Subject: Tender for folding camera drones, municipal works crews

We buy equipment for the road, bridge and flood crews of about 300 municipalities. They need to look at roofs, culverts and bridge undersides without hiring a lift. We are tendering for a folding quadcopter for aerial video, with a two-axis camera gimbal, at 2,000 a year. The ceiling is €900 each without camera and battery, and the lowest bid that complies wins.

Our training and spares are set up for the class with 570 mm between opposite motors. Ready to fly, it may stand no more than 270 mm high. With the arms folded and the propellers off, it must lie in a vehicle tray of 700 x 400 mm. The arms must fold without tools. Ready to film it should weigh 2,200 g, and it must be able to carry 1.7 kg in all, counting battery, gimbal and camera.

The crews already hold 14.8 V, 6,500 mAh packs (132 x 46 x 46 mm, 620 g, XT90-S plug) and their chargers. We want 17 minutes in the air from one pack, at 270 W or less in hover. The camera is also in stock: 59 x 41 x 21 mm, 75 g, with a 23 mm lens barrel and a video socket in its side. It must look straight down and 25° above the horizon, and stay level while the aircraft banks 40°. On landing, no part of it may come within 30 mm of the ground, because our crews land on verges and gravel.

Live video goes to our 5.8 GHz ground screens. If the radio link is lost, the aircraft must return and land by itself. It flies in dry weather, with dust, from -5 to 40 °C.

We expect a maker of light technical products, with machining, sheet metal, casting, plastics moulding, finishing, circuit board assembly and sheet cutting in house or close by, and the usual suppliers of motor parts, bearings, rubber goods, hardware and radio modules.

# The design

**What the tray and the pack allow**

The 570 mm diagonal puts neighbouring rotors 403 mm apart. I choose 279 mm propellers, which leaves 124 mm between tips. At 2.34 kg each rotor lifts 5.7 N. Over a disc of 0.061 m² the ideal hover power is 4 x 5.7^1.5 / √(2 x 1.225 x 0.061) = 141 W. Gimbal, video and control may take 24 W of the 270 W. Propeller, motor and controller together must then reach 141 / 246 = 57%, which is ambitious. The pack holds 6.5 x 14.8 = 96 Wh. Using 80% of it gives 77 / 270 = 0.285 h, just over 17 minutes.

The heavy case is the full 1.7 kg load. Take the pack and the moving half of the gimbal off, add 1.7 kg, and the aircraft weighs at most 3.2 kg, or 31 N. I estimate 14 N from a rotor at full throttle, 56 N in all. That is 1.8 times the weight, with the surplus for climbing and gusts, still to be tested on a balance.

**Arms that fold flat**

Arms folding downward would be the simplest hinge. But a mount's tip lies 234 + 28 = 262 mm from the fold axis, and the axis stands only 209 mm above the ground. So the arms fold sideways about vertical axes, by 45°, into parallel pairs. With the axes 72 mm apart, the folded mounts lie side by side with 38 mm between them.

The hub is two flat plates 22 mm apart, held by four moulded spacers. A structural moulded shell would need a large tool with slides, and 2,000 a year must pay for it. Flat plates are routed without any tool. The price also decides their material. Carbon laminate is stiffer, but phenolic laminate is far cheaper, needs no insulation under the boards and doesn't shade the aerials. I use it for plates, rails and trays.

The arms are 16 x 1 mm tube in 7075. Full thrust gives 14 x 0.234 = 3.3 N m at the fold. Where the 5 mm pivot hole takes the top and bottom out of the tube, the section modulus is about 100 mm³, so the stress is 33 MPa before the hole's concentration. Carbon tube for arms and skids would save about 50 g (43 cm³ at 1.2 g/cm³ less), but again the price decides.

Each arm turns on a 7075 bush held in both plates. Three disc springs press its moulded root between nylon washers with 190 N. At a friction of 0.2 and a mean radius of 5.5 mm, two faces give 0.42 N m, against 0.38 N m from the arm's own weight on its side. So an arm should just stay where it is put, but the margin is thin and hangs on the friction. Friction alone is no flight lock. Separate latches would add parts to each arm and could be forgotten. Instead, the ABS canopy carries forks that snap over the tubes, four for the open arms and four for the folded ones. An estimated 20 N pulls it off by hand. A canopy can be left off too, so a rib inside it holds down a push switch, without which the motors don't start. The plunger is pressed by 1.5 mm, and comes free if the canopy only rests on the tubes, 4 mm too high. All 16 ways of the control module are taken, so the switch sits on the module's board, with an input of its own and no lead. The module reads it only before the start, so it never stops the motors in the air. It can't tell open arms from folded ones. Nor does it surely notice a canopy that has snapped home on the right side only, because it stands 47 mm to the right of the middle, where such a canopy rises by just 0.5 mm. Both hazards stay open: a second switch on the left and one at each open arm's seat must be added, with inputs for them on the board.

**Rotors and their heat**

Direct-drive outrunners need no gearing. At 620 rpm/V a motor gives 60 / (2π x 620) = 0.0154 N m per ampere, so its 0.25 N m peak takes 16 A. In hover each motor may draw 246 / 4 = 62 W. At 80% efficiency and 5,400 rpm that is 0.09 N m, within its 0.15 N m rating.

At worst a motor takes 19 A, which would leave a 20 A controller 1 A to spare, and one that burns out drops the aircraft. So I use 30 A controllers, a little dearer and heavier, on a 50 x 27 mm board. They could sit in the hub, but four of them under a closed canopy would heat each other. I put each one under its propeller, inside the motor mount, against a heat pad. That makes the mount a cooler as well as a bracket. At 8,000 a year a die casting in A380 pays for its tool, and draft and a slide for the tube's sleeve are the price. Only the tube's bore and the screw holes are machined.

The shaft slides in two 684 bearings and is pressed only into its bell, so no bearing is pressed through its balls. Thrust passes from an E-clip through the lower bearing, a spacer and the upper outer ring to a lip in the base. Two propellers turn each way, yet all studs have right-hand threads. Three screw heads therefore drive each hub by notches, and the nut has a nylon ring.

**Hanging the camera and the pack**

Fixed brackets would tie every load to one place. Two 10 mm rails let the hangers slide, so the crew can trim the balance with the pack, though going forward its rear hanger meets a grommet after 4 mm. They run in rubber grommets, which also keep some rotor shake from the camera. Even with all 17 N at the nose end, 77 mm beyond the front grommets, each rail sees 8.5 x 77 / 58 = 11 MPa.

Two nylon arches make the four legs. They carry skids in 7075, because a landing on one tip bends the skid over 110 mm. At 31 N that is about 210 MPa at the foot's hole. The rails' laminate would break there.

The gimbal hangs on four rubber balls. Servos with linkages would be cheaper, but their play shows in the picture, so both axes have direct-drive motors. The camera's centre lies 3 mm below the pitch axis, which costs 0.075 x 9.81 x 3 = 2.2 mN m of the 40 available. On the roll axis the pitch motor sits opposite the camera as a counterweight. Pins in a notch stop roll at ±47°, and pitch at 92° down and 32° up. The gimbal's two brackets are cut and bent from sheet, since 2,000 of each do not justify a casting.

**Leads and sensors**

The pack feeds a power board between the plates through an anti-spark plug. Each arm has a fuse, a plug and a loop of spare lead for the fold, and its wires run inside the tube. The gimbal's leads hang free, with slack for both stops of both axes.

The flight sensor is bonded to a brass weight between soft foam pads. At 21 g and 0.45 N/mm it resonates at 23 Hz, well below the rotors' 90 Hz in hover. The satellite receiver and compass stand on a bracket behind the hub, away from the motors.

**Building and mending it**

Arms and gimbal are built as units. Bushes, rail rings and power board go on the lower plate, then spacers, arms and upper plate. The rails slide through grommets, arches and tray hangers, the skids snap in, and gimbal and satellite bracket slide on from the ends. Modules are taped on top, and the canopy comes last. Skids, propellers and pack change quickly. A new arm means lifting the upper plate with its modules, which I accept for a stiff joint.

**Against the tender**

- Motor diagonal: met, 570 mm.
- Height: met, 267 of 270 mm over the propeller nuts.
- Tray: met, 596 x 332 of 700 x 400 mm over mounts, aerial and service plug, propellers off.
- Folding without tools: met for the arms. Taking the propellers off for the tray needs an 8 mm spanner.
- Mass ready to film: missed. Canopy 66, arms 544 (with 2 g each allowed for the larger controllers), rotors 252, moving gimbal with camera 209 and the rest 1,271 come to 2,340 g, 140 g over. Carbon tubes would win back 50 g, at a higher price, so I must ask the buyer before we bid whether the excess is accepted.
- 1.7 kg load: the rails hold it, at 11 MPa where the laminate breaks near 100; hangers and rail rings still need their sums; lift to be tested.
- 17 minutes at 270 W: to be tested. The sums close at filming mass if the rotors reach their 57%, not at full load.
- Camera angles: met with the nose level, 92° down for 90, 32° up for 25 and 47° of bank for 40. With the nose over 2° up or 7° down the pitch stops cut in, so their notch must be widened. How steadily the camera stays level is to be tested.
- Ground clearance: met standing, 40 mm under the video plug at the roll stop against 30. On landing it isn't shown: legs and damper balls may give only 10 mm, which must be worked out.
- Pack and camera: met, drawn at the tender's sizes, with an XT90-S plug and a 23.3 mm ring round the 23 mm lens. 5.8 GHz video: transmitter fitted, to be tested with the buyer's screens.
- Return on lost link: to be tested, above all the compass, which has battery leads about 80 mm away.
- Dust and temperature: to be tested. The gimbal drums overlap against dust, but the rotor motors are open.
- €900: not costed, which must come before the bid. Phenolic laminate, aluminium tube and bent sheet serve it.

The weak spots are the controllers, which have no current limit and may see 19 A of their 30, the laminate plates, which give more than carbon would, the skids' snap feet, where a landing on one tip pulls at the far foot with 31 x 110 / 116 = 29 N, and the propellers and bells, which are balanced by hand. A skid snaps in at about 40 N, so a landing shock of 40 / 29 = 1.4 times the weight may free it: each foot needs a screw or tie. A controller that burns out still drops the aircraft, so they need a current limit. Their heat at 40 °C and the plates' bending are to be calculated before release.

design.py (build123d, millimetres) builds the pieces and their assembly, and ends with product, the parts list, where each made piece names the folder of its shop programs. Its other words: bodies: what moves as one, the first standing still; joins: how the copies of a body hold; joints: a tree, each at 0 in the pose drawn; after: joints that move first; holds_by: the pair that keeps a setting, or hand, or load; stops: copies that meet at the end of a range; cables: drawn only; order: each copy with the way it comes from, and how far; show: about six seconds of the product at work; comes_out: pulls right out; limbs: a latch, tab or flap that bends as part of its piece; carries: the load of its use; yearly: how many are made in a year; spec: the ratings, loads, sizes and flows of such a product; drives: what moves each axis; tools: tool points with their payload; balances: it walks, flies, swims or balances. Part 1 of 4:

FILE: design.py
"""Folding quadcopter for aerial video, with a two-axis camera gimbal. The nose points to -y; the aircraft's left is +x."""

from functools import cache
from math import acos, atan2, copysign, cos, degrees, hypot, pi, radians, sin, sqrt, tan

from build123d import *


DRAFT = 1.0
DRILL_POINT = tan(radians(31))  # a 118 degree drill's cone: height over radius
PITCH = {1.6: 0.35, 2: 0.4, 2.5: 0.45, 3: 0.5, 5: 0.8}  # ISO metric coarse threads
CLEAR = {1.6: 1.7, 2: 2.2, 2.5: 2.7, 3: 3.2}  # clearance holes, ISO 273 fine
TAPE_T, PAD_R = 1.0, 2  # double-sided foam tape, and the corners of pads
LOW, HIGH = (Align.CENTER, Align.CENTER, Align.MIN), (Align.CENTER, Align.CENTER, Align.MAX)

WHEELBASE = 570
PIVOT = 36  # the four fold axes stand at x, y = +-PIVOT
FOLD = 45
ARM = WHEELBASE / 2 - PIVOT * sqrt(2)  # fold axis to rotor axis
PLATE_T, PLATE_GAP = 1.5, 22
LOWER_Z = 196.5
FLOOR_Z = LOWER_Z + PLATE_T
ARM_Z = FLOOR_Z + PLATE_GAP / 2
UPPER_Z = FLOOR_Z + PLATE_GAP
DECK_Z = UPPER_Z + PLATE_T
PLATE_CORNERS = [(68, 48), (46, 72)]
PLATE_CORNER_R, WINDOW_R = 6, 3
LOWER_WINDOWS = [(0, 0, 20, 22), (0, 42, 30, 28), (0, -42, 30, 28), (42, 0, 22, 40), (-42, 0, 22, 40)]  # x, y, width, length
UPPER_WINDOWS = [(0, 45, 38, 28), (53.5, 4, 7, 44), (-20, -14, 8, 30)]  # ways for leads and air; the modules are taped to whole plate
SPACER_T, SPACER_BAR, SPACER_WINDOW_R = 6, 2.5, 2
END_SPACER_Y, END_SPACER_HALF, END_WINDOW_HALF, END_SCREW_X = 68, 43, 18.5, 22
SIDE_SPACER_X, SIDE_SPACER_HALF, SIDE_SCREW_Y = 61, 52, 42
SIDE_WINDOW = (20, 37)  # centre, length
HEAD_NOTCH = (5.4, 1.6)  # clears a screw head under the end spacer
SPACER_PIN_X, SPACER_PIN_D, SPACER_PIN_H, SPACER_PIN_HOLE_D = 10, 2.8, 1.3, 3  # two pins place a spacer in each plate

TUBE_D, TUBE_WALL, TUBE_TAIL = 16, 1, 10
SEAT_D = TUBE_D + 0.1
ROOT_D, ROOT_NOSE, ROOT_BOSS_D, ROOT_WALL_T = 19.6, 16, 15, 1.5
ROOT_TAIL = TUBE_TAIL + ROOT_WALL_T
LEAD_WAY, LEAD_WAY_Y = (6.8, 2.8), -4.2  # a slot in the root's end wall keeps the leads to one side of bush and cross screw
BUSH_D, BUSH_SEAT_D, BUSH_HOLE_D, BUSH_CORE_D = 4.96, 5.06, 5, 4.4  # pressed into the lower plate; a close fit in arm and upper plate
BUSH_FLANGE, BUSH_TAP, BUSH_DRILL = (7, 2), 9, 11  # a hexagon to hold it by
THRUST_WASHER = (15, 5.3, 1)
# Three disc springs, DIN 2093 B 10 and 0.7 high when free, press both washers with 190 N: 0.4 to 0.5 N m, where an arm's weight gives 0.38 at most
DISC_SPRING, DISC_FITTED, DISCS = (10, 5.2, 0.4), 0.5, 3
BUSH_L = PLATE_GAP + 2 * PLATE_T + DISCS * DISC_FITTED

# Motor mount: x runs outward from the rotor axis, z = 0 is the face under the motor
TUBE_DROP = 9
MOUNT_PLAN = [(-81, 10.3), (-73, 17), (14, 17), (28, 11)]
MOUNT_ROOM = [(-78.5, 8.5), (-72, 15.2), (13, 15.2), (17, 13)]
MOUNT_DEPTH, MOUNT_SLOPE, MOUNT_DRAFT = 16.5, 5.5, 2
MOUNT_TOP_T, MOTOR_PAD_T, MOTOR_PAD_D, CLIP_HOLE_D = 2, 3, 33, 8
VENT_SPANS, VENT_ROWS, VENT_PITCH, VENT_W = [(-70, -58.5), (-56, -34.5), (-32, -18.5)], 5, 6, 3
LEAD_SLOT = (22, 6, 15)  # x, width, length
SLEEVE_FROM, SLEEVE_TO, SLEEVE_DEPTH = -104, -79.5, 22
SLEEVE_HALF, SLEEVE_FLAT, SLEEVE_KEEL = 10.4, 5.5, (3, 12)
SLEEVE_CORE_D, SLEEVE_DRILL_D, SLEEVE_BORE_D, SLEEVE_MOUTH_D, LEAD_BORE_D = 15.3, 15.75, 16.03, 17, 12
SLIT_END, SLIT_W = -87, 2
CROSS_SCREW_X = -98
TUBE_END = ARM + SLEEVE_FROM + SLEEVE_DEPTH - 0.2
COVER_T, COVER_FROM, COVER_TO = 1.5, 3.5, 69.5  # along the mount's sloping rim
COVER_SCREWS, COVER_BOSS_TURNS, COVER_BOSS_D = [(7.5, 10), (7.5, -10), (66, 12.3)], (135, -135, 90), 6.2
COVER_TAP, COVER_DRILL = 5.3, 6.2
COVER_POSTS, COVER_POST_Y, COVER_POST_D = (23, 46), 4.5, 2.4  # hold the controller up against its heat pad
MOUNT_RIM = Pos(MOUNT_PLAN[0][0], 0, -MOUNT_DEPTH) * Rot(0, -MOUNT_SLOPE, 0)
ESC_SIZE, ESC_X = (50, 27, 1.6), -44
HEAT_PAD = (*ESC_SIZE[:2], 1.5)  # shuts the vents over the whole board
ESC_Z = -MOUNT_TOP_T - HEAT_PAD[2]

# Bearing stack, the same in rotor and gimbal motors; z = 0 is the base's outer face
BEARING_BORE_D, BEARING_D, BEARING_W, RACE_INNER_D, RACE_OUTER_D = 4, 9, 4, 5.8, 5.9  # 684ZZ
BALL_D, BALL_PCD = 1.3, (BEARING_BORE_D + BEARING_D) / 2
SHAFT_FROM, SHAFT_TO, SHAFT_PLAY, SHAFT_PRESS = -2, 28, 0.01, 0.02  # the shaft slides in both bearings, and is pressed into its bell or rotor
SHAFT_D = BEARING_BORE_D - SHAFT_PLAY
STACK_TOP, LIP_T, LIP_D = 19, 0.8, 7.5
BEARING_TUBE_D, STATOR_SHOULDER_D, BASE_T = 10.95, 13, 4.5
SHIM_D, SHIM_T, COLLAR_T = 5.5, 0.3, 1.5
WAVE_WASHER = (7, 4.1, 0.5)  # 1 high when free: it takes up 0.3 of scatter either way and preloads both bearings; drawn as the ring that it fills
CLIP_GROOVE_D, CLIP_D, CLIP_T, CLIP_GROOVE_W = 3.2, 7, 0.6, 0.7  # DIN 6799
CLIP_GROOVE = -SHIM_T - CLIP_T - 0.02  # the flank that the clip bears on
BEARING_SPACER = (BEARING_D - 0.15, LIP_D - 0.5, STACK_TOP - 2 * BEARING_W)
CEILING = STACK_TOP + COLLAR_T + WAVE_WASHER[2]
LEAD_IN, CEMENT = 0.3, 0.05  # chamfers, and the play of a bonded seat
TEETH, POLES, STATOR_BORE_D = 12, 14, 11

# Rotor motor
MOTOR_D, BASE_FOOT_D, BASE_WAIST_D, BASE_RIM_Z = 35, 30, 31.5, 2.4
MOTOR_HOLES = (19, 25)  # the usual crossed M3 pattern of 28 mm stators
BASE_VENT = (8, 16.2, 9)  # from, to, width
STATOR_D, STATOR_Z, STATOR_H, WINDING_RISE = 28, 6.4, 12, 1.6
RING_Z, RING_H, RING_BORE_D = 5.2, 14.5, 32.8
MAGNET_BORE_D, MAGNET_H = 28.8, 11.6
BELL_Z = RING_Z + RING_H
BELL_SPIGOT, BELL_RIM, BELL_BORE_D, BELL_TOP = 1.5, 0.5, 30.5, 26
BELL_VENTS, BELL_VENT, SPOKE_W, VENT_R = 6, (9.8, 14.8), 3.6, 1.6
ADAPTER_D, ADAPTER_T, ADAPTER_PCD, ADAPTER_SINK = 19, 4.5, 12, (4.8, 1.7)
HUB_NOTCH_H = 1  # the heads of the adapter's screws stand proud in three notches, and drive the hub either way round
ADAPTER_PILOT = (BEARING_BORE_D + 0.05, SHAFT_TO - BELL_TOP + 0.4)
STUD_D, STUD_H, STUD_THREAD, STUD_RELIEF, STUD_CHAMFER = 5, 16.3, 9, (3.9, 1.3), 0.6  # full thread passes right through the nut's nylon ring
NUT_BLIND = 8.3
HUB_D, HUB_H, HUB_BORE_D = 14, 6, 5.03
HUB_Z = BELL_TOP + ADAPTER_T
PROP_WASHER, PROP_WASHER_BORE_D = (17.5, 10, 1, 2.5), STUD_D + 0.2  # foot, top, rim, height
# Propeller, 11 x 4.7 inch: radius, leading edge, trailing edge, blade angle, thickness
BLADE_PITCH = 4.7 * 25.4
BLADE_ROOT = [(4, 4.6, -4.6, 0, 4.4), (10, 4.8, -4.8, 15, 4.2), (18, 7, -6, 26, 3.7), (30, 12, -9, 26, 3.1)]
BLADE_SPAN = [(48, 15.5, -11.5, 2.7), (68, 16, -13, 2.4), (88, 14, -13.5, 2.1), (108, 10.5, -12.5, 1.8), (123, 6.5, -11, 1.5), (133, 3, -9, 1.3), (139.5, -1.5, -6, 1.1)]  # set at the angle that the pitch gives
BLADE = BLADE_ROOT + [(r, leading, trailing, degrees(atan2(BLADE_PITCH, 2 * pi * r)), thickness) for r, leading, trailing, thickness in BLADE_SPAN]
BLADE_EDGE, BLADE_CAMBER = 0.8, 0.035  # blunt edges

# Canopy: height over the rim, half width
CANOPY_Z, CANOPY_WALL, CANOPY_FULLNESS = 219, 1.6, 2.5
CANOPY = [(0, 85), (10, 84.2), (19.5, 81.4), (27.8, 75.5), (33.9, 67), (38, 57.5), (40.7, 47.5), (42.4, 37.2), (43.4, 27), (43.9, 16.5), (44.1, 6)]
RIDGE, RIDGE_GROOVE = (13, 3), (9, 2)  # width, height
FORK_DROP, FORK_HALF, FORK_TIP_HALF, FORK_WALL = 21, 11, 10.4, 1.55  # eight forks hang from the rim: one for each arm when it is open, and one when it is folded
FORK_LIP, FORK_LAND, FORK_FLARE = 0.2, 0.6, 9.3  # the lips strip off the mould's core; they strain the ABS by 0.9%, and about 20 N pull the canopy off level
CANOPY_LIFT = 60

# Undercarriage
RAIL_D, RAIL_WALL, RAIL_L, RAIL_X, RAIL_Z, RAIL_CHAMFER = 10, 1, 290, 30, 184, 0.5
GRIP, CLIP_GRIP, SOFT_GRIP = 0.04, 0.1, 0.5  # sockets, sprung jaws and rubber are this much tighter than what they hold
RING_D, RING_EYE_D, RING_T, RING_SCREW_X = 22, 15, 6, END_SCREW_X - RAIL_X
RING_TAP, RING_DRILL = 7.3, 8.1
GROMMET_D, GROMMET_LIP = 18, 1.7
PLUG_D, PLUG_CAP, PLUG_SPIGOT, PLUG_CORE_D = 14, 3, 7, 5.4
SKID_D, SKID_WALL, SKID_L, SKID_X = 7, 1, 336, 152.5
LEG_Y, LEG_W = 58, 10
LEG_CENTRE, LEG_R, LEG_T = (-5, 28), 155, 4.5  # the inner edge is an arc about this centre
LEG_TOP, LEG_KNEE = [(27, 191.5), (40, 195.5), (50, 195.5)], [(82, 174), (110, 148.5)]
LEG_BRIDGE_Z, BRIDGE_WINDOW, BRIDGE_POST = 175.5, (180, 188), 4  # one chord runs under the rails and one over them
LEG_WINDOW = [(48.5, 191), (80, 170), (103.5, 149.3), (100.5, 146.3), (76, 164.3), (48.5, 179)]
LEG_POCKETS, LEG_WEB = [[(36.8, 192), (46, 192.8), (46, 178.6), (36.8, 178.6)], [(107.8, 147.2), (123.9, 119.8), (122.2, 118.7), (113.3, 131.7), (103, 142.8)]], 3
FOOT_POCKET = [(150.6, 10.4), (154.4, 10.4), (152.2, 19)]  # cores out the ankle
FOOT_D, FOOT_SOLE, FOOT_FLARE = 12.5, 0.5, 20
FOOT_MOUTH, FOOT_LIP_Z, FOOT_LEAD_IN = 6.4, 1.9, 7.8
FOOT_SLIT, FOOT_SLIT_W = [(3.1, 4.5), (2.2, 8.5)], 1.2  # lengthen the jaws, so that about 40 N snap a skid in
STRUT_T, STRUT_TIE_AT = 4.7, 0.2  # the strut over the window, and the share of its length at which a tie sits
LEG_PEG_X, LEG_PEG_D, LEG_PEG_HOLE_D = 34, 4, 4.8  # keeps an arch in its place along the rails, and leaves it free to float with them
FOOT_PIP_D, FOOT_PIP_H, SKID_HOLE_D = 2, 1, 2.4  # keeps a skid from sliding out
LEG_OUTER_R = LEG_R + LEG_T
KNEE_X, KNEE_Z = LEG_KNEE[1][0] - LEG_CENTRE[0], LEG_KNEE[1][1] - LEG_CENTRE[1]
SHIN = degrees(atan2(KNEE_Z, KNEE_X) - acos(LEG_OUTER_R / hypot(KNEE_X, KNEE_Z)))  # where the straight below the knee meets the arc
HANGER_W, HANGER_DROP, HANGER_BAR, HANGER_BAR_HALF, HANGER_STRUT = 6, 30, 4.5, 14.5, 3.2
HANGER_EYE_D, HANGER_MOUTH, HANGER_MOUTH_DIP, HANGER_SCREW_X = 15, 8, 25, 8
HANGER_BOSS_W, HANGER_BOSS_H = 5.5, 6.5
HANGER_Z = RAIL_Z - HANGER_DROP
TRAY_Y, TRAY_SIZE, TRAY_HANGERS = 22.5, (46, 128, 3), 115
TRAY_Z = HANGER_Z - TRAY_SIZE[2]
BATTERY, BATTERY_PAD = (46, 132, 46), (40, 100, 3)
BATTERY_Z = TRAY_Z - BATTERY_PAD[2] - BATTERY[2]
STRAP_W, STRAP_T, STRAP_LAP = 25, 1.2, 31

# Gimbal
GIMBAL_Z, PITCH_Y, ROLL_Y, ROLL_ANGLE = 97, -138, -76, 22
DAMPER_Y, DAMPER_X, DAMPER_SPAN, DAMPER_HANGERS = -117, 28, 52, 48
DAMPER_D, DAMPER_NECK_D, DAMPER_GAP, DAMPER_LIP, DAMPER_EAR_R = 12, 7, 8, 2, 6.5
DAMPER_TOP_Z = HANGER_Z + DAMPER_GAP
LOWER_DAMPER_BODY, POST_WINDOW = (34, 56), (20, 26)
UPPER_DAMPER_BODY, DAMPER_LIMB_W = (36, 36), 7
POST_W, POST_PAD_T, POST_SCREW_Y = 13, 3, 5
POST = [(-76, 82), (-73, 82), (-73, 121), (-80, 129), (-104, 134), (-108, 141), (-108, DAMPER_TOP_Z), (-126, DAMPER_TOP_Z), (-126, 153), (-117, 142), (-115, 125), (-96, 118), (-76, 117)]  # y, z
POST_SLOT = (-96, 126, 26, 4.5, -10)  # y, z, length, width, slope
POST_R, POST_TAP, POST_DRILL = 3.2, 5.5, 6.5
POST_TIE_AT, POST_TIE = (-92, 129.5), (4.3, 16.4)  # round the bar over the slot and the three leads beside it
DRUM_D, DRUM_BORE_D, DRUM_H, DRUM_PCD, DRUM_LEAD_HOLE = 35, 32.5, 12.5, 22, (12.5, 3)
ROTOR_D, ROTOR_NOSE_D, ROTOR_BORE_D, ROTOR_BOSS_D, ROTOR_PCD = 33, 31.5, 29.5, 28, 20
ROTOR_NOSE, ROTOR_STEP, ROTOR_TOP, ROTOR_EDGE, DRUM_L = 4.8, 13.5, 25.5, 0.5, 27
ROTOR_GROOVE = (17, 0.9, 0.4)  # from, width, depth
# End stops: a pin in the base runs in a notch of the rotor's nose; the roll motor has two pins, which shorten its swing
PITCH_RANGE, ROLL_RANGE = (-32, 92), (-47, 47)
STOP_PIN, STOP_HOLE_D, STOP_R, STOP_NOTCH_Z, STOP_NOTCH_AT, ROLL_CLOCK = (2, 6), 1.98, 14.4, 7, 225, -45
GIMBAL_STATOR_D, GIMBAL_STATOR_Z, GIMBAL_STATOR_H, GIMBAL_MAGNET_BORE_D, GIMBAL_YOKE_T = 24, 8, 8, 24.8, 1
HOLLOW_D, SHAFT_HOLE_D, SINK_D = 2, 4.2, 4.5
SHEET_T, BEND_R, ROLL_ARM_W = 2, 2, 18
CAMERA, CAMERA_CORNER_R, FACEPLATE_T = (59, 21, 41), 2.5, 2
CAMERA_X, CAMERA_BACK, CAMERA_DROP = -10.5, 10, 3  # its side, back and centre from where the two axes cross
LENS_X, LENS_Z, LENS_D, LENS_L = 33.5, 3.5, 23, 8
DISPLAY = (2.5, 5, 13, 15)  # x, z, width, height
PITCH_X = CAMERA_X - SHEET_T - DRUM_L
CAMERA_FRONT = CAMERA_BACK - CAMERA[1]
CLAMP_Z = (CAMERA[2] / 2 - CAMERA_DROP + 2.5, -CAMERA[2] / 2 - CAMERA_DROP - 2.5)
RETAINER_D, RETAINER_T, RETAINER_EAR_D, RETAINER_BOSS_D, RETAINER_BOSS_H = 30, 3, 6, 4.6, 5
RETAINER_TAP, RETAINER_DRILL = 5.2, 6
RETAINER_SLOT = (-18.5, 7, 3.6)  # from the lens, length, width
CRADLE_EAR_D, CRADLE_WINDOW = 7, (29, -3, 8, 18)
SENSOR_BOARD, SENSOR_TAPE, SENSOR_R, SENSOR_X = (16, 14, 1), (14, 10, TAPE_T), 1, 10
SENSOR_COVER, SENSOR_COVER_WALL, SENSOR_EAR, SENSOR_EAR_D, SENSOR_EAR_T = (20, 18, 6), 1.2, 12, 6, 2.3
DRIVER_BOARD, DRIVER_HOLES, STANDOFF_H = (34, 34, 1.2), 28, 3

# Electronics
POWER_BOARD, POWER_HOLES = (50, 50, 1.6), 42
ARM_SOCKET, ARM_NOSE, ARM_PLUG, ARM_PIN_PITCH, ARM_SOCKET_X = (11.5, 9, 5.2), (10.3, 6, 4), (11.5, 12, 5.2), 3.5, -8  # Amass MR30, one at each edge
ARM_PIN_Y, ARM_PIN_D, SIGNAL_SOCKET_X = 8.05 - POWER_BOARD[1] / 2, 1.9, 9
CASE_CORNER, CASE_CORNER_R = 2.5, 1.5  # the modules' corners are cut off
CASE_WALL, CASE_R, CASE_EDGE, CASE_FILLET, CASE_POST_D, CASE_PIN_D = 1.3, 3.5, 1, 0.5, 4, 2
CONTROL_AT, CONTROL_CASE, CONTROL_SPLIT, CONTROL_BOARD, CONTROL_POSTS = (-47.5, 0), (33, 55, 17), 7, (29.5, 51.5, 1.6), (22, 22)
HEADER, SERVO_PLUG, SERVO_PITCH = (21.5, 8, 8.4), (2.4, 13, 7.2), 2.54  # eight three-pin servo sockets
SWITCH, SWITCH_PLUNGER_D, SWITCH_TOP, SWITCH_HOLE_D = (8, 8, 7), 4, 12, 5  # on the control board; its plunger is drawn pressed by 1.5 of its 2.5 mm
SWITCH_RIB = (1, 8, 40)  # the canopy's rib that presses it: thickness, width, and its root's height over the rim, within the wall
INERTIAL_AT, INERTIAL_CASE, INERTIAL_SPLIT, INERTIAL_BOARD, INERTIAL_POSTS = (6, -10), (32, 42, 15), 12.5, (28.5, 38.5, 1), (22, 32)
WEIGHT, WEIGHT_NOTCH = (26, 25, 4), (3, 8)
CUSHION_D, CUSHION_H, CUSHION_GAP, CUSHION_X, CUSHION_YS = 3, 3, 2.2, 8, (10.5, 5.5)  # four foam pads under the weight and four on it, squeezed into their gaps
CUSHION_BOSS_H = INERTIAL_SPLIT - CASE_WALL - INERTIAL_BOARD[2] - WEIGHT[2] - 2 * CUSHION_GAP
SOCKET, SOCKET_PLUG = (8, 4.3, 2.9), (6.8, 5, 2)  # JST SH, six ways
HARNESS_SOCKET, HARNESS_PLUG = (12, *SOCKET[1:]), (10.8, *SOCKET_PLUG[1:])  # JST SH, ten ways
PHASE_SOCKET, PHASE_PLUG = (5, *SOCKET[1:]), (3.8, *SOCKET_PLUG[1:])  # JST SH, three ways, for each gimbal motor
SENSOR_SOCKET, SENSOR_PLUG = (6, *SOCKET[1:]), (4.8, *SOCKET_PLUG[1:])  # JST SH, four ways, for the cradle's sensor
OVERLAY_AT, OVERLAY = (37, 8), (24, 40, 11)
JACK_X, JACK_D, JACK_L, JACK_PIN, JACK_SLEEVE = 5, 7, 20, (3.5, 12), (4, 6)  # 3.5 mm video jack, four poles
DATA_PLUG, DATA_DEPTH = (12, 11, 5), 3
RECEIVER_AT, RECEIVER, RECEIVER_STEP = (9, -52), (48, 24, 13), (16, 2.5)
MODULE_TAPE, TAPE_PITCH = (22, 20), 23  # two pads hold the control module, and two the receiver
GPS_Y, GPS_HANGERS, GPS_DECK_D, GPS_DECK_W = 173, (112, 138), 36, 26
GPS_DECK_Z = RAIL_Z + HANGER_DROP
GPS_D, GPS_FOOT_D, GPS_CROWN_D, GPS_RIM, GPS_SPLIT, GPS_H, GPS_WALL = 74, 38, 48, 7, 8.5, 15.5, 1.5
GPS_BOARD, GPS_PATCH, GPS_POSTS, GPS_POST_H = (32, 32, 1.2), (25, 25, 4), 22, 5
CARRIER, CARRIER_T, CARRIER_EAR, CARRIER_Y = (72, 55), 2, (20, 10), -35.5  # along the leg, across it
CARRIER_ALONG, CARRIER_TIES = -14, (-42, 14)  # down the leg, from the end of its straight
VTX, VTX_ALONG, VTX_Y, VTX_TIE_X, VTX_TAPE_X = (54, 31, 11), -9, -32.5, -7.5, 7
ANTENNA_D, ANTENNA_ELBOW, ANTENNA_L, SMA_D, SMA_L, SMA_Y = 8, 24, 80, 6.35, 6, 4
LAMP, LAMP_ALONG = (34, 14, 7), -28
SERVICE_PLUG, SERVICE_PLUG_AT = (23, 12, 8), 7.5
TIE_W, TIE_T = 2.5, 0.9
BATTERY_PLUG, BATTERY_PLUG_AT, BATTERY_PIN_X = (21, 22, 10), (103, 160), 5.5  # XT90; the pair hangs on its leads behind the pack, where two hands pull it apart
BALANCE_PLUG, BALANCE_PLUG_AT = (15, 8, 4.5), (6, 47)  # JST XH, five ways
VIDEO_PLUG, VIDEO_PLUG_AT, USB_NOSE = (10, 7, 14), (-2, -13), (5, 3, 6.8)  # mini-USB B
RED_PLUG, RED_PLUG_AT = (7, 14, 9), (57, -30)

# Where leads meet the boards
BATTERY_PADS, BATTERY_LEAD_D = (4, -2), 3.2  # on the power board
ESC_SUPPLY, ESC_PHASES = (-21.5, 3.6), (22, 8.4)  # on the motor controller: along, and apart
SENSOR_PADS_X, FLEX_X, FLEX_CORES = -6.4, 11.5, (2.25, 0.75, -0.75, -2.25)
ROLL_SOCKET_Y, PITCH_SOCKET_Y, SENSOR_SOCKET_Y = 1.5, 3.5, -4  # on the gimbal driver
SERVO_DEPTH, HEADER_ROW, SOCKET_DEPTH, SOCKET_SETBACK = 5, 24.3, 2.5, 0.8
CORE_D = 0.8  # 28 AWG, the largest wire that a JST SH plug takes
ARM_LOOP, ARM_LOOP_BACK, ARM_LEAD_Z = (12.6, 56.3), 17.4, 1.85  # an arm's spare lead: along the board's edge, out from its middle, and behind the root
CHORD_GAP_Z = (LEG_TOP[0][1] + LOWER_Z) / 2  # where leads pass over a leg arch


# ---------------------------------------------------------------- shared features

def four(x, y):
    """Four places, symmetric about both axes."""
    return [(x, y), (-x, y), (-x, -y), (x, -y)]


def both_sides(points):
    """An outline that is symmetric about x, from its upper half."""
    return [(x, -y) for x, y in points] + points[::-1]


def polar(r, angle, centre=(0, 0)):
    return (centre[0] + r * cos(radians(angle)), centre[1] + r * sin(radians(angle)))


def outline(points, radius=0):
    """A polygon, with its corners rounded."""
    area = sum(a[0] * b[1] - a[1] * b[0] for a, b in zip(points, points[1:] + points[:1]))
    with BuildSketch() as sketch:
        Polygon(*(points if area > 0 else points[::-1]), align=None)
        if radius:
            fillet(sketch.vertices(), radius)
    return sketch.sketch


def turned(profile):
    """A half section of (diameter, z) corners, to be revolved about z."""
    return Plane.XZ * outline([(d / 2, z) for d, z in profile])


def drafted(sketch, height, angle=DRAFT):
    """The sketch raised by height, with draft on all of its walls; a negative angle opens it upward."""
    solids = []
    for island in sketch.faces():
        with BuildPart() as prism:
            extrude(island, amount=height, dir=(0, 0, 1))
            draft([face for face in prism.faces() if abs(face.normal_at().Z) < 0.01], Plane.XY, angle)
        solids += prism.solids()
    return Part(solids)


def slab(width, length, radius):
    with BuildSketch() as sketch:
        RectangleRounded(width, length, radius)
    return sketch.sketch


def cut_corners(width, length, corner, radius):
    """A rectangle with its corners cut off."""
    x, y = width / 2, length / 2
    return outline(both_sides([(-x, y - corner), (corner - x, y), (x - corner, y), (x, y - corner)]), radius)


def tapped(d, thread, depth):
    """A blind tapped hole that runs down from z = 0: thread, tap drill and point."""
    core = d - PITCH[d]
    with BuildPart() as hole:
        revolve(turned([(0, 1), (d, 1), (d, -thread), (core, -thread), (core, -depth), (0, -depth - core / 2 * DRILL_POINT)]), Axis.Z)
    return hole.part


def tube(d, bore, length, z=0):
    with BuildPart() as part:
        with BuildSketch(Plane.XY.offset(z)):
            Circle(d / 2)
            Circle(bore / 2, mode=Mode.SUBTRACT)
        extrude(amount=length)
    return part.part


def pad(size, radius=PAD_R):
    with BuildPart() as part:
        extrude(slab(*size[:2], radius), amount=size[2])
    return part.part


def board(size, holes=(), hole_d=CLEAR[2], radius=2):
    """A bare circuit board."""
    with BuildPart() as part:
        with BuildSketch():
            RectangleRounded(*size[:2], radius)
            if holes:
                with Locations(*holes):
                    Circle(hole_d / 2, mode=Mode.SUBTRACT)
        extrude(amount=size[2])
    return part.part


# ---------------------------------------------------------------- centre frame

CORNERS = [(-1, -1), (1, -1), (1, 1), (-1, 1)]  # front right, front left, rear left, rear right
RING_SCREWS = four(RAIL_X - RING_SCREW_X, END_SPACER_Y)
POWER_SCREWS = four(POWER_HOLES / 2, POWER_HOLES / 2)


def centre_plate(windows):
    """What the two plates share: outline, windows, and the holes for pivots and spacers."""
    with BuildSketch() as sketch:
        add(outline(both_sides([(-x, y) for x, y in PLATE_CORNERS] + PLATE_CORNERS[::-1]), PLATE_CORNER_R))
        for x, y, width, length in windows:
            with Locations((x, y)):
                RectangleRounded(width, length, WINDOW_R, mode=Mode.SUBTRACT)
        with Locations(*four(PIVOT, PIVOT)):
            Circle(BUSH_HOLE_D / 2, mode=Mode.SUBTRACT)
        with Locations(*four(SPACER_PIN_X, END_SPACER_Y), *four(SIDE_SPACER_X, SPACER_PIN_X)):
            Circle(SPACER_PIN_HOLE_D / 2, mode=Mode.SUBTRACT)
        with Locations(*four(END_SCREW_X, END_SPACER_Y), *four(SIDE_SPACER_X, SIDE_SCREW_Y)):
            Circle(CLEAR[2.5] / 2, mode=Mode.SUBTRACT)
    return sketch.sketch


def make_lower_plate():
    with BuildPart() as plate:
        extrude(centre_plate(LOWER_WINDOWS), amount=PLATE_T)
        with Locations(*RING_SCREWS):
            Hole(CLEAR[2.5] / 2)
        with Locations(*POWER_SCREWS):
            Hole(CLEAR[2] / 2)
        with Locations(*four(LEG_PEG_X, LEG_Y)):
            Hole(LEG_PEG_HOLE_D / 2)
    return plate.part


def make_upper_plate():
    with BuildPart() as plate:
        extrude(centre_plate(UPPER_WINDOWS), amount=PLATE_T)
    return plate.part


def spacer_pins():
    with BuildPart() as pins:
        with Locations(*[Pos(x, y) * Rot(copysign(90, -y), 0, 0) for x, y in four(SPACER_PIN_X, PLATE_GAP / 2 - 0.5)]):
            Cone(SPACER_PIN_D / 2 + 0.05, SPACER_PIN_D / 2 - 0.15, SPACER_PIN_H + 0.5, align=LOW)
    return pins.part


def make_end_spacer(machined=True):
    """Between the plates, front and rear, with a seat for each folded arm. It lies flat; y is up in the aircraft."""
    with BuildPart() as spacer:
        with BuildSketch(mode=Mode.PRIVATE) as section:
            Rectangle(2 * END_SPACER_HALF, PLATE_GAP)
            RectangleRounded(2 * END_WINDOW_HALF, PLATE_GAP - 2 * SPACER_BAR, SPACER_WINDOW_R, mode=Mode.SUBTRACT)
            with Locations((PIVOT + TUBE_D / 2, 0), (-PIVOT - TUBE_D / 2, 0)):
                SlotCenterToCenter(TUBE_D, SEAT_D, mode=Mode.SUBTRACT)
            with Locations(*[(side * (RING_SCREWS[0][0] + HEAD_NOTCH[0] / 2), -PLATE_GAP / 2) for side in (-1, 1)]):
                Rectangle(2 * HEAD_NOTCH[0], 2 * HEAD_NOTCH[1], mode=Mode.SUBTRACT)
        add(drafted(section.sketch, SPACER_T / 2, DRAFT / 2))
        mirror(about=Plane.XY)
        add(spacer_pins())
        if machined:
            with Locations(Plane.XZ), Locations((END_SCREW_X, 0), (-END_SCREW_X, 0)):
                Hole(CLEAR[2.5] / 2)
    return spacer.part


def arm_seats():
    """Where the open arms cross a side spacer: as far along it as the spacer is out from the middle."""
    with BuildPart() as seats:
        with Locations(*[Pos(side * SIDE_SPACER_X, 0, 0) * Rot(0, -side * FOLD, 0) for side in (-1, 1)]):
            Cylinder(SEAT_D / 2, 4 * TUBE_D)
    return seats.part


def make_side_spacer(machined=True):
    """Between the plates at each side, with a slanting seat for each open arm. It lies flat; +z faces the aircraft's middle."""
    with BuildPart() as spacer:
        with BuildSketch(mode=Mode.PRIVATE) as section:
            Rectangle(2 * SIDE_SPACER_HALF, PLATE_GAP)
            with Locations((SIDE_WINDOW[0], 0), (-SIDE_WINDOW[0], 0)):
                RectangleRounded(SIDE_WINDOW[1], PLATE_GAP - 2 * SPACER_BAR, SPACER_WINDOW_R, mode=Mode.SUBTRACT)
        add(drafted(section.sketch, SPACER_T / 2, DRAFT / 2))
        mirror(about=Plane.XY)
        add(spacer_pins())
        add(arm_seats(), mode=Mode.SUBTRACT)
        if machined:
            with Locations(Plane.XZ), Locations((SIDE_SCREW_Y, 0), (-SIDE_SCREW_Y, 0)):
                Hole(CLEAR[2.5] / 2)
    return spacer.part


# ---------------------------------------------------------------- arm

def make_arm_tube():
    """From the fold axis outward along x."""
    with BuildPart() as arm:
        with Locations(Plane.YZ):
            add(tube(TUBE_D, TUBE_D - 2 * TUBE_WALL, TUBE_TAIL + TUBE_END, -TUBE_TAIL))
        Hole(BUSH_HOLE_D / 2)
        with Locations((ARM + CROSS_SCREW_X, 0)):
            Hole(CLEAR[2.5] / 2)
    return arm.part


def root_bore():
    """The tube's seat in the arm root, which opens a little toward the nose, and the leads' flared way in through the end wall."""
    depth = TUBE_TAIL + ROOT_NOSE
    with BuildPart() as bore:
        with Locations(Plane.YZ.offset(-TUBE_TAIL)):
            Cone(SEAT_D / 2, SEAT_D / 2 + depth * tan(radians(DRAFT / 2)), depth, align=LOW)
        with BuildSketch(mode=Mode.PRIVATE) as slot:
            SlotOverall(*LEAD_WAY)
        with Locations(Pos(-TUBE_TAIL, LEAD_WAY_Y) * Rot(0, -90, 0)):
            add(drafted(slot.sketch, ROOT_WALL_T, -20))
    return bore.part


def make_arm_root(machined=True):
    """Bonded on the tube's inner end while a jig pin lines up the pivot holes; it spreads the pivot's load and carries the two friction faces."""
    with BuildPart() as root:
        Cone(ROOT_BOSS_D / 2 + 0.2, ROOT_BOSS_D / 2, PLATE_GAP / 2 - THRUST_WASHER[2], align=LOW)
        mirror(about=Plane.XY)
        with BuildSketch(Plane.YZ.offset(-ROOT_TAIL)):
            Circle(ROOT_D / 2)
        extrude(amount=ROOT_TAIL + ROOT_NOSE)
        add(root_bore(), mode=Mode.SUBTRACT)
        Hole((BUSH_HOLE_D if machined else BUSH_CORE_D) / 2)
    return root.part


def make_pivot_bush():
    """The arm turns on it, and both plates hold it. The pivot screw seats on its end, which sets the disc springs' load; z = 0 bears on the lower plate."""
    flats, thickness = BUSH_FLANGE
    with BuildPart() as bush:
        with BuildSketch():
            RegularPolygon(flats / 2, 6, major_radius=False)
        extrude(amount=-thickness)
        revolve(turned([(0, 0), (BUSH_SEAT_D, 0), (BUSH_SEAT_D, PLATE_T), (BUSH_D, PLATE_T + LEAD_IN), (BUSH_D, BUSH_L - LEAD_IN), (BUSH_D - 2 * LEAD_IN, BUSH_L), (0, BUSH_L)]), Axis.Z)
        with Locations((0, 0, BUSH_L)):
            add(tapped(3, BUSH_TAP, BUSH_DRILL), mode=Mode.SUBTRACT)
    return bush.part


MOTOR_SCREWS = [polar(MOTOR_HOLES[k % 2] / 2, 45 + 90 * k) for k in range(4)]
TUBE_AXIS = Plane.YZ.offset(SLEEVE_FROM).shift_origin((SLEEVE_FROM, 0, -TUBE_DROP))


def mount_room():
    """The open underside of the motor mount, where the motor controller lies."""
    with BuildPart() as room:
        with Locations(Pos(0, 0, -MOUNT_TOP_T) * Rot(180, 0, 0)):
            add(drafted(outline(both_sides(MOUNT_ROOM), 1.5), MOUNT_DEPTH + 4, -MOUNT_DRAFT))
    return room.part


def sleeve_core():
    """The tube's bore as it is cast, and the leads' way on into the mount."""
    with BuildPart() as core:
        with Locations(TUBE_AXIS):
            Cone(SLEEVE_CORE_D / 2, SLEEVE_CORE_D / 2 - 0.5, SLEEVE_DEPTH, align=LOW)
            Cone(LEAD_BORE_D / 2 + 1, LEAD_BORE_D / 2, SLEEVE_DEPTH + 4, align=LOW)
    return core.part


def make_motor_mount(machined=True):
    """A die casting: slit sleeve for the tube, slotted cooler for the controller, and the motor's seat."""
    flat, half, (keel_half, keel) = SLEEVE_FLAT, SLEEVE_HALF, SLEEVE_KEEL
    with BuildPart() as mount:
        with Locations(Rot(180, 0, 0)):
            add(drafted(outline(both_sides(MOUNT_PLAN), 2), MOUNT_DEPTH + 1, MOUNT_DRAFT / 2))
        add(mount_room(), mode=Mode.SUBTRACT)
        Cone(MOTOR_PAD_D / 2 - 0.5, MOTOR_PAD_D / 2, MOTOR_PAD_T, align=HIGH)
        with BuildSketch(mode=Mode.PRIVATE) as boss:  # tied to the nearest wall
            Circle(COVER_BOSS_D / 2)
            Rectangle(COVER_BOSS_D * 0.6, COVER_BOSS_D, align=(Align.MIN, Align.CENTER))
        with Locations(*[Pos((MOUNT_RIM * Pos(x, y)).position.X, y, -1) * Rot(0, 0, turn) * Rot(180, 0, 0) for (x, y), turn in zip(COVER_SCREWS, COVER_BOSS_TURNS)]):
            add(drafted(boss.sketch, MOUNT_DEPTH, 0.75 * MOUNT_DRAFT))
        split(bisect_by=Plane(MOUNT_RIM), keep=Keep.TOP)
        # the sleeve tapers toward its mouth, for the slide that forms it
        section = outline([(y, z) for z, y in both_sides([(-keel, keel_half), (-half, flat), (-flat, half), (flat, half), (half, flat)])], 1)
        with Locations(Pos(SLEEVE_TO, 0, -TUBE_DROP) * Rot(0, -90, 0) * Rot(0, 0, -90)):
            add(drafted(section, SLEEVE_TO - SLEEVE_FROM, DRAFT))
        with Locations(Pos(SLEEVE_TO, 0, -MOUNT_DEPTH) * Rot(0, 8, 0)):
            Box(4, 2 * half, keel, align=(Align.MIN, Align.CENTER, Align.MAX), mode=Mode.SUBTRACT)
        add(sleeve_core(), mode=Mode.SUBTRACT)
        with BuildSketch(Plane.XZ):  # the slit lets the cross screw draw the sleeve onto the tube
            with Locations((SLIT_END, -TUBE_DROP)):
                Circle(SLIT_W / 2)
            with Locations((SLEEVE_FROM - 1, -TUBE_DROP)):
                Circle(SLIT_W / 2 + 0.4)
            make_hull()
        extrude(amount=half + 1, both=True, mode=Mode.SUBTRACT)
        with BuildSketch(mode=Mode.PRIVATE) as vents:
            for start, end in VENT_SPANS:
                with Locations(((start + end) / 2, 0)), GridLocations(0, VENT_PITCH, 1, VENT_ROWS):
                    SlotOverall(end - start, VENT_W)
        with Locations(Rot(180, 0, 0)):
            add(drafted(vents.sketch, MOUNT_TOP_T + 0.1, -2 * MOUNT_DRAFT), mode=Mode.SUBTRACT)
        with Locations(Pos(LEAD_SLOT[0], 0) * Rot(180, 0, 0)):
            add(drafted(slab(*LEAD_SLOT[1:], 2), MOUNT_DEPTH / 2, -2 * MOUNT_DRAFT), mode=Mode.SUBTRACT)
        Cone(CLIP_HOLE_D / 2 + 0.3, CLIP_HOLE_D / 2, MOTOR_PAD_T, align=HIGH, mode=Mode.SUBTRACT)
        if machined:
            with Locations(*MOTOR_SCREWS):
                Hole(CLEAR[3] / 2)
            drilled = SLEEVE_DEPTH + 0.5
            bore = [(0, 0), (SLEEVE_MOUTH_D, 0), (SLEEVE_BORE_D, (SLEEVE_MOUTH_D - SLEEVE_BORE_D) / 2), (SLEEVE_BORE_D, SLEEVE_DEPTH), (SLEEVE_DRILL_D, SLEEVE_DEPTH), (SLEEVE_DRILL_D, drilled),
                    (LEAD_BORE_D - 1, drilled + (SLEEVE_DRILL_D - LEAD_BORE_D + 1) / 2 * DRILL_POINT), (0, drilled)]
            revolve(TUBE_AXIS * turned(bore), Axis(TUBE_AXIS.origin, (1, 0, 0)), mode=Mode.SUBTRACT)
            with Locations((CROSS_SCREW_X, 0, -TUBE_DROP)):
                Cylinder(CLEAR[2.5] / 2, TUBE_D, align=LOW, mode=Mode.SUBTRACT)
                Cylinder(2.5 / 2, TUBE_D, align=HIGH, mode=Mode.SUBTRACT)
            with Locations(*[MOUNT_RIM * Pos(x, y) * Rot(180, 0, 0) for x, y in COVER_SCREWS]):
                add(tapped(2.5, COVER_TAP, COVER_DRILL), mode=Mode.SUBTRACT)
    return mount.part


def make_controller_cover():
    """Closes the mount from below, and holds the controller up by four posts; z = 0 lies on the mount's rim."""
    flare = MOUNT_PLAN[1][0] - MOUNT_PLAN[0][0]
    half = MOUNT_PLAN[1][1] - 0.4
    with BuildPart() as cover:
        with Locations(Rot(180, 0, 0)):
            add(drafted(outline(both_sides([(COVER_FROM, half - flare + COVER_FROM), (flare, half), (COVER_TO, half)]), 1.5), COVER_T, 3 * DRAFT))
        with BuildSketch():  # two ribs locate it between the mount's walls
            with Locations(((COVER_FROM + COVER_TO) / 2, 0)), GridLocations(0, 2 * MOUNT_ROOM[1][1] - 1.4, 1, 2):
                SlotOverall(42, 1.2)
        extrude(amount=1.5, taper=2 * DRAFT)
        with Locations(*[(x, side * COVER_POST_Y) for x in COVER_POSTS for side in (-1, 1)]):
            Cone(COVER_POST_D / 2, COVER_POST_D / 2 - 0.4, MOUNT_DEPTH, align=LOW)
        split(bisect_by=Plane(MOUNT_RIM.inverse()).offset(ESC_Z - ESC_SIZE[2]), keep=Keep.BOTTOM)
        with Locations(*COVER_SCREWS):
            Hole(CLEAR[2.5] / 2)
    return cover.part


def make_esc_board():
    """The bare board of a 30 A motor controller."""
    return board(ESC_SIZE)


def make_heat_pad():
    return pad(HEAT_PAD)


# ---------------------------------------------------------------- motors

def bearing_tube(seat_z):
    """Corners of the section of a base's bearing tube, from the stator's shoulder up and down its bore."""
    top = STACK_TOP + LIP_T
    return [(STATOR_SHOULDER_D, BASE_T), (STATOR_SHOULDER_D, seat_z), (BEARING_TUBE_D, seat_z), (BEARING_TUBE_D, top - LEAD_IN), (BEARING_TUBE_D - 2 * LEAD_IN, top),
            (LIP_D, top), (LIP_D, STACK_TOP), (BEARING_D, STACK_TOP), (BEARING_D, LEAD_IN), (BEARING_D + 2 * LEAD_IN, 0)]


def make_motor_base():
    with BuildPart() as base:
        revolve(turned([(BASE_FOOT_D, 0), (BASE_WAIST_D, BASE_RIM_Z), (MOTOR_D, BASE_RIM_Z), (MOTOR_D, BASE_T), *bearing_tube(STATOR_Z)]), Axis.Z)
        extrude(base_vents(), amount=BASE_T, mode=Mode.SUBTRACT)
        with Locations(*MOTOR_SCREWS):
            Hole(3 / 2)
    return base.part


def base_vents():
    """Four windows between the screws; the leads leave by one of them."""
    start, end, width = BASE_VENT
    with BuildSketch() as vents:
        with PolarLocations((start + MOTOR_D / 2) / 2, 4):
            Rectangle(MOTOR_D / 2 - start, width)
        Circle(end, mode=Mode.INTERSECT)
        fillet(vents.vertices(), VENT_R)
    return vents.sketch


def bell_vents():
    with BuildSketch() as vents:
        Circle(BELL_VENT[1])
        Circle(BELL_VENT[0], mode=Mode.SUBTRACT)
        with PolarLocations(MOTOR_D / 4, BELL_VENTS):
            Rectangle(MOTOR_D / 2, SPOKE_W, mode=Mode.SUBTRACT)
        fillet(vents.vertices(), VENT_R)
    return vents.sketch


ADAPTER_SCREWS = [polar(ADAPTER_PCD / 2, 120 * k) for k in range(3)]


SHAFT_MOUTH = [(SHAFT_D - SHAFT_PRESS, CEILING + LEAD_IN), (SHAFT_D - SHAFT_PRESS + 2 * LEAD_IN, CEILING)]  # where a shaft is pressed in


def make_motor_bell():
    """With ring, magnets and adapter on, it is balanced to grade G6.3 by putty between the magnets, which is left off"""
    spigot, foot = RING_BORE_D - CEMENT, BELL_Z - BELL_SPIGOT
    with BuildPart() as bell:
        revolve(turned([*SHAFT_MOUTH, (BELL_BORE_D, CEILING), (BELL_BORE_D, foot), (spigot - 2 * LEAD_IN, foot), (spigot, foot + LEAD_IN), (spigot, BELL_Z),
                        (MOTOR_D, BELL_Z), (MOTOR_D, CEILING + BELL_RIM), (ADAPTER_D, BELL_TOP), (SHAFT_D - SHAFT_PRESS, BELL_TOP)]), Axis.Z)
        extrude(bell_vents(), amount=BELL_TOP, mode=Mode.SUBTRACT)
        with Locations(*ADAPTER_SCREWS):
            Hole(2.5 / 2)
    return bell.part


def make_flux_ring():
    return tube(MOTOR_D, RING_BORE_D, RING_H)


def shaft(bore):
    """Grooved for an E-clip, DIN 6799 3.2."""
    end, low, high = SHAFT_D - 2 * LEAD_IN, CLIP_GROOVE, CLIP_GROOVE + CLIP_GROOVE_W
    with BuildPart() as part:
        revolve(turned([(bore, SHAFT_FROM), (end, SHAFT_FROM), (SHAFT_D, SHAFT_FROM + LEAD_IN), (SHAFT_D, low), (CLIP_GROOVE_D, low), (CLIP_GROOVE_D, high), (SHAFT_D, high),
                        (SHAFT_D, SHAFT_TO - LEAD_IN), (end, SHAFT_TO), (bore, SHAFT_TO)]), Axis.Z)
    return part.part


def make_motor_shaft():
    return shaft(0)


def make_gimbal_shaft():
    return shaft(HOLLOW_D)


def make_bearing_spacer():
    """Between the outer rings of a motor's two bearings."""
    return tube(*BEARING_SPACER)


def make_prop_adapter():
    """Centred by the end of the shaft; its M5 stud takes the propeller."""
    top, (relief_d, relief_w), (pilot_d, pilot) = ADAPTER_T + STUD_H, STUD_RELIEF, ADAPTER_PILOT
    with BuildPart() as adapter:
        revolve(turned([(0, pilot), (pilot_d, pilot), (pilot_d, 0), (ADAPTER_D, 0), (ADAPTER_D, ADAPTER_T - LEAD_IN), (ADAPTER_D - 2 * LEAD_IN, ADAPTER_T), (STUD_D, ADAPTER_T),
                        (STUD_D, top - STUD_THREAD - relief_w), (relief_d, top - STUD_THREAD - relief_w), (relief_d, top - STUD_THREAD), (STUD_D, top - STUD_THREAD),
                        (STUD_D, top - STUD_CHAMFER), (STUD_D - 2 * STUD_CHAMFER, top), (0, top)]), Axis.Z)
        with Locations((0, 0, ADAPTER_T)), Locations(*ADAPTER_SCREWS):
            CounterBoreHole(CLEAR[2.5] / 2, ADAPTER_SINK[0] / 2, ADAPTER_SINK[1])
    return adapter.part

def make_prop_washer():
    foot, top, rim, height = PROP_WASHER
    with BuildPart() as washer:
        revolve(turned([(PROP_WASHER_BORE_D, 0), (foot, 0), (foot, rim), (top, height), (PROP_WASHER_BORE_D, height)]), Axis.Z)
    return washer.part


def mean_line(row, along):
    """A point of a blade section's mean line; along is 0 at the leading edge and 1 at the trailing edge."""
    radius, leading, trailing, angle, _ = row
    y = leading + (trailing - leading) * along
    return Vector(radius, y, y * tan(radians(angle)) + 4 * BLADE_CAMBER * (leading - trailing) * along * (1 - along))


def blade_section(row):
    shape = [(0, 0), (0.12, 0.75), (0.33, 1), (0.65, 0.7), (1, 0)]  # along the chord, share of the thickness
    sides = [[mean_line(row, along) + (0, 0, side * (BLADE_EDGE + (row[4] - BLADE_EDGE) * share) / 2) for along, share in shape] for side in (1, -1)]
    upper, lower = (Edge.make_spline(side, parameters=[along for along, _ in shape]) for side in sides)
    return Face(Wire([upper, Edge.make_line(sides[0][-1], sides[1][-1]), lower, Edge.make_line(sides[1][0], sides[0][0])]))


@cache
def make_propeller_ccw():
    """Turns counter-clockwise, seen from above; z = 0 is the middle of the hub. It is balanced on its reamed bore by scraping the heavier blade"""
    with BuildPart() as propeller:
        blade = loft([blade_section(row) for row in BLADE])
        add(blade.rotate(Axis.Z, 180))
        with BuildSketch():
            Circle(HUB_D / 2)
        extrude(amount=HUB_H / 2, both=True, taper=DRAFT)
        with Locations(*[(x, y, HUB_NOTCH_H - HUB_H / 2) for x, y in ADAPTER_SCREWS]):
            Cone(ADAPTER_SINK[0] / 2 + 0.1, ADAPTER_SINK[0] / 2, HUB_H / 2, align=HIGH, mode=Mode.SUBTRACT)
        Hole(HUB_BORE_D / 2)
    return propeller.part


def make_propeller_cw():
    with BuildPart() as propeller:
        add(make_propeller_ccw())
        mirror(about=Plane.XZ, mode=Mode.REPLACE)
    return propeller.part


def stator_core(d, height):
    """A bought lamination stack of twelve teeth."""
    with BuildPart() as core:
        with BuildSketch():
            Circle(d / 2)
            Circle(d / 2 - 1, mode=Mode.SUBTRACT)
            with PolarLocations(d / 2, TEETH, start_angle=180 / TEETH):
                Rectangle(3, 1.6, mode=Mode.SUBTRACT)
            with PolarLocations((STATOR_BORE_D + d) / 4, TEETH):
                Rectangle((d - STATOR_BORE_D) / 2 - 1, d / 16)
            Circle(STATOR_BORE_D / 2 + 1.5)
            Circle(STATOR_BORE_D / 2, mode=Mode.SUBTRACT)
        extrude(amount=height)
    return core.part


def winding(d, height):
    """The stack's twelve coils, and the ring of wire that links them."""
    inner, outer = STATOR_BORE_D / 2 + 1.6, d / 2 - 1.4
    with BuildPart() as coils:
        for radius in (inner, outer):
            with BuildSketch(Plane.YZ.offset(radius)), Locations((0, height / 2)):
                SlotOverall(height + 2 * WINDING_RISE, 1.8 * radius * tan(pi / TEETH), rotation=90)
        coil = loft(mode=Mode.PRIVATE)
        with PolarLocations(0, TEETH):
            add(coil)
        add(tube(2 * inner + 1.6, 2 * inner - 0.4, 0.8, height + 0.1))
        with PolarLocations(d / 4, TEETH):
            Box(d / 2, d / 16, height, align=LOW, mode=Mode.SUBTRACT)
    return coils.part


def magnet_ring(d, bore, height, back):
    """Fourteen bought magnets on a thin carrier ring."""
    with BuildPart() as ring:
        add(tube(d, bore, height))
        with PolarLocations((d / 2 - back) / 2 + 2, POLES):
            Box(d / 2 - back - 4, 1.4, height, align=LOW, mode=Mode.SUBTRACT)
    return ring.part


# ---------------------------------------------------------------- canopy

def canopy_rows(inset):
    """The canopy's rows, moved inward square to its surface."""
    rows = []
    for k, (z, half) in enumerate(CANOPY):
        (z0, half0), (z1, half1) = CANOPY[max(k - 1, 0)], CANOPY[min(k + 1, len(CANOPY) - 1)]
        slope = atan2(half0 - half1, z1 - z0)
        rows.append((z - inset * sin(slope) * (k > 0), half - inset * cos(slope)))
    return rows


def canopy_plan(z, half):
    """A level section of the canopy: a superellipse."""
    turns = [2 * pi * k / 24 for k in range(24)]
    reach = [half / (abs(cos(t)) ** CANOPY_FULLNESS + abs(sin(t)) ** CANOPY_FULLNESS) ** (1 / CANOPY_FULLNESS) for t in turns]
    return Face(Wire([Edge.make_spline([Vector(r * cos(t), r * sin(t), z) for t, r in zip(turns, reach)], periodic=True, parameters=list(range(25)))]))


@cache
def dome(inset, ridge):
    """The canopy's outer body, or the room inside it: level sections lofted, and the ridge swept from nose to tail."""
    rows, (width, height) = canopy_rows(inset), ridge
    with BuildPart() as body:
        loft([canopy_plan(*row) for row in rows])
        foot = (rows[0][1] + 0.3, rows[0][0] - 6)
        half_path = [foot] + [(half, z) for z, half in rows[:-1]]
        with BuildLine(Plane.YZ) as path:
            Spline(*[(-y, z) for y, z in half_path], (0, rows[-1][0]), *half_path[::-1])
        with BuildSketch(Plane(origin=path.line @ 0, x_dir=(1, 0, 0), z_dir=path.line % 0)):
            with BuildLine():
                flank = [(width / 2, 0.7), (width * 0.3, -height * 0.3), (width * 0.13, -height * 0.85)]
                crest = Spline(*flank, (0, -height), *[(-x, y) for x, y in flank[::-1]])
                Line(crest @ 1, crest @ 0)
            make_face()
        sweep(path=path.line)
    return body.part


FORK_PLACES = [Pos(x * PIVOT, y * PIVOT) * Rot(0, 0, degrees(atan2(y, x)) + x * y * fold) for fold in (0, FOLD) for x, y in CORNERS]  # x runs along the arm
FORK_Z = ARM_Z - CANOPY_Z


def skirt(inset, draft):
    """The canopy's rim, carried on downward; it opens by this draft."""
    half = CANOPY[0][1] - inset
    with BuildPart() as body:
        loft([canopy_plan(0, half), canopy_plan(-FORK_DROP, half + FORK_DROP * tan(radians(draft)))])
    return body.part


def canopy_forks():
    """The wall goes on below the rim as forks. Their flared mouths find the tubes and snap over them, so that no arm can swing while the canopy is on."""
    mouth = TUBE_D / 2 - FORK_LIP
    land = FORK_Z - sqrt((TUBE_D / 2) ** 2 - mouth**2) - FORK_LAND
    with BuildPart() as forks:
        with BuildSketch(mode=Mode.PRIVATE) as fork:
            add(outline([(0, 0), (FORK_HALF, 0), (FORK_TIP_HALF, -FORK_DROP), (FORK_FLARE, -FORK_DROP), (mouth, land), (mouth, FORK_Z), (0, FORK_Z)]))
            mirror(about=Plane.YZ)
            with Locations((0, FORK_Z)):
                Circle(TUBE_D / 2, mode=Mode.SUBTRACT)
        for place in FORK_PLACES:
            extrude(place * (Plane.YZ * fork.sketch), amount=CANOPY[0][1])
        add(skirt(0, -0.6 * DRAFT), mode=Mode.INTERSECT)
        add(skirt(FORK_WALL, 0.6 * DRAFT), mode=Mode.SUBTRACT)
    return forks.part


def make_canopy():
    with BuildPart() as canopy:
        add(dome(0, RIDGE))
        add(dome(CANOPY_WALL, RIDGE_GROOVE), mode=Mode.SUBTRACT)
        split(bisect_by=Plane.XY, keep=Keep.TOP)
        add(canopy_forks())
        thickness, width, root = SWITCH_RIB
        tip = MODULE_Z + CONTROL_SPLIT + SWITCH_TOP - CANOPY_Z
        with Locations((*CONTROL_AT, tip)):  # holds the canopy switch down
            add(drafted(slab(thickness, width, 0.3), root - tip, -DRAFT / 2))
    return canopy.part


# ---------------------------------------------------------------- undercarriage

def make_rail():
    with BuildPart() as rail:
        add(tube(RAIL_D, RAIL_D - 2 * RAIL_WALL, RAIL_L, -RAIL_L / 2))
        chamfer(rail.edges().filter_by(GeomType.CIRCLE).group_by(SortBy.RADIUS)[-1], RAIL_CHAMFER)
    return rail.part


def make_skid():
    """It lies along z; y is up in the aircraft."""
    with BuildPart() as skid:
        add(tube(SKID_D, SKID_D - 2 * SKID_WALL, SKID_L, -SKID_L / 2))
        with Locations(*[Pos(0, 0, side * LEG_Y) * Rot(-90, 0, 0) for side in (-1, 1)]):
            Cylinder(SKID_HOLE_D / 2, SKID_D, align=LOW, mode=Mode.SUBTRACT)
    return skid.part


def make_rail_ring(machined=True):
    """Carries a rail in a rubber grommet under the lower plate. It lies flat; y is up in the aircraft."""
    top = LOWER_Z - RAIL_Z
    with BuildPart() as ring:
        with BuildSketch(mode=Mode.PRIVATE) as section:
            Circle(RING_D / 2)
            Rectangle(RING_D, top, align=(Align.CENTER, Align.MIN))
            Circle(RING_EYE_D / 2, mode=Mode.SUBTRACT)
        add(drafted(section.sketch, RING_T / 2, DRAFT / 2))
        mirror(about=Plane.XY)
        if machined:
            with Locations(*[Pos(side * RING_SCREW_X, top) * Rot(-90, 0, 0) for side in (-1, 1)]):
                add(tapped(2.5, RING_TAP, RING_DRILL), mode=Mode.SUBTRACT)
    return ring.part


def make_rail_plug():
    """Closes a rail's end, and keeps the hangers on; z = 0 bears on the rail."""
    bore = RAIL_D - 2 * RAIL_WALL + SOFT_GRIP
    with BuildPart() as plug:
        revolve(turned([(0, PLUG_CAP), (PLUG_D - 2.4, PLUG_CAP), (PLUG_D - 0.2, PLUG_CAP - 1), (PLUG_D, 0), (bore, 0), (bore - 0.03, 1 - PLUG_SPIGOT), (bore - 0.8, -PLUG_SPIGOT),
                        (PLUG_CORE_D, -PLUG_SPIGOT), (PLUG_CORE_D - 0.4, 1), (0, 1)]), Axis.Z)
    return plug.part
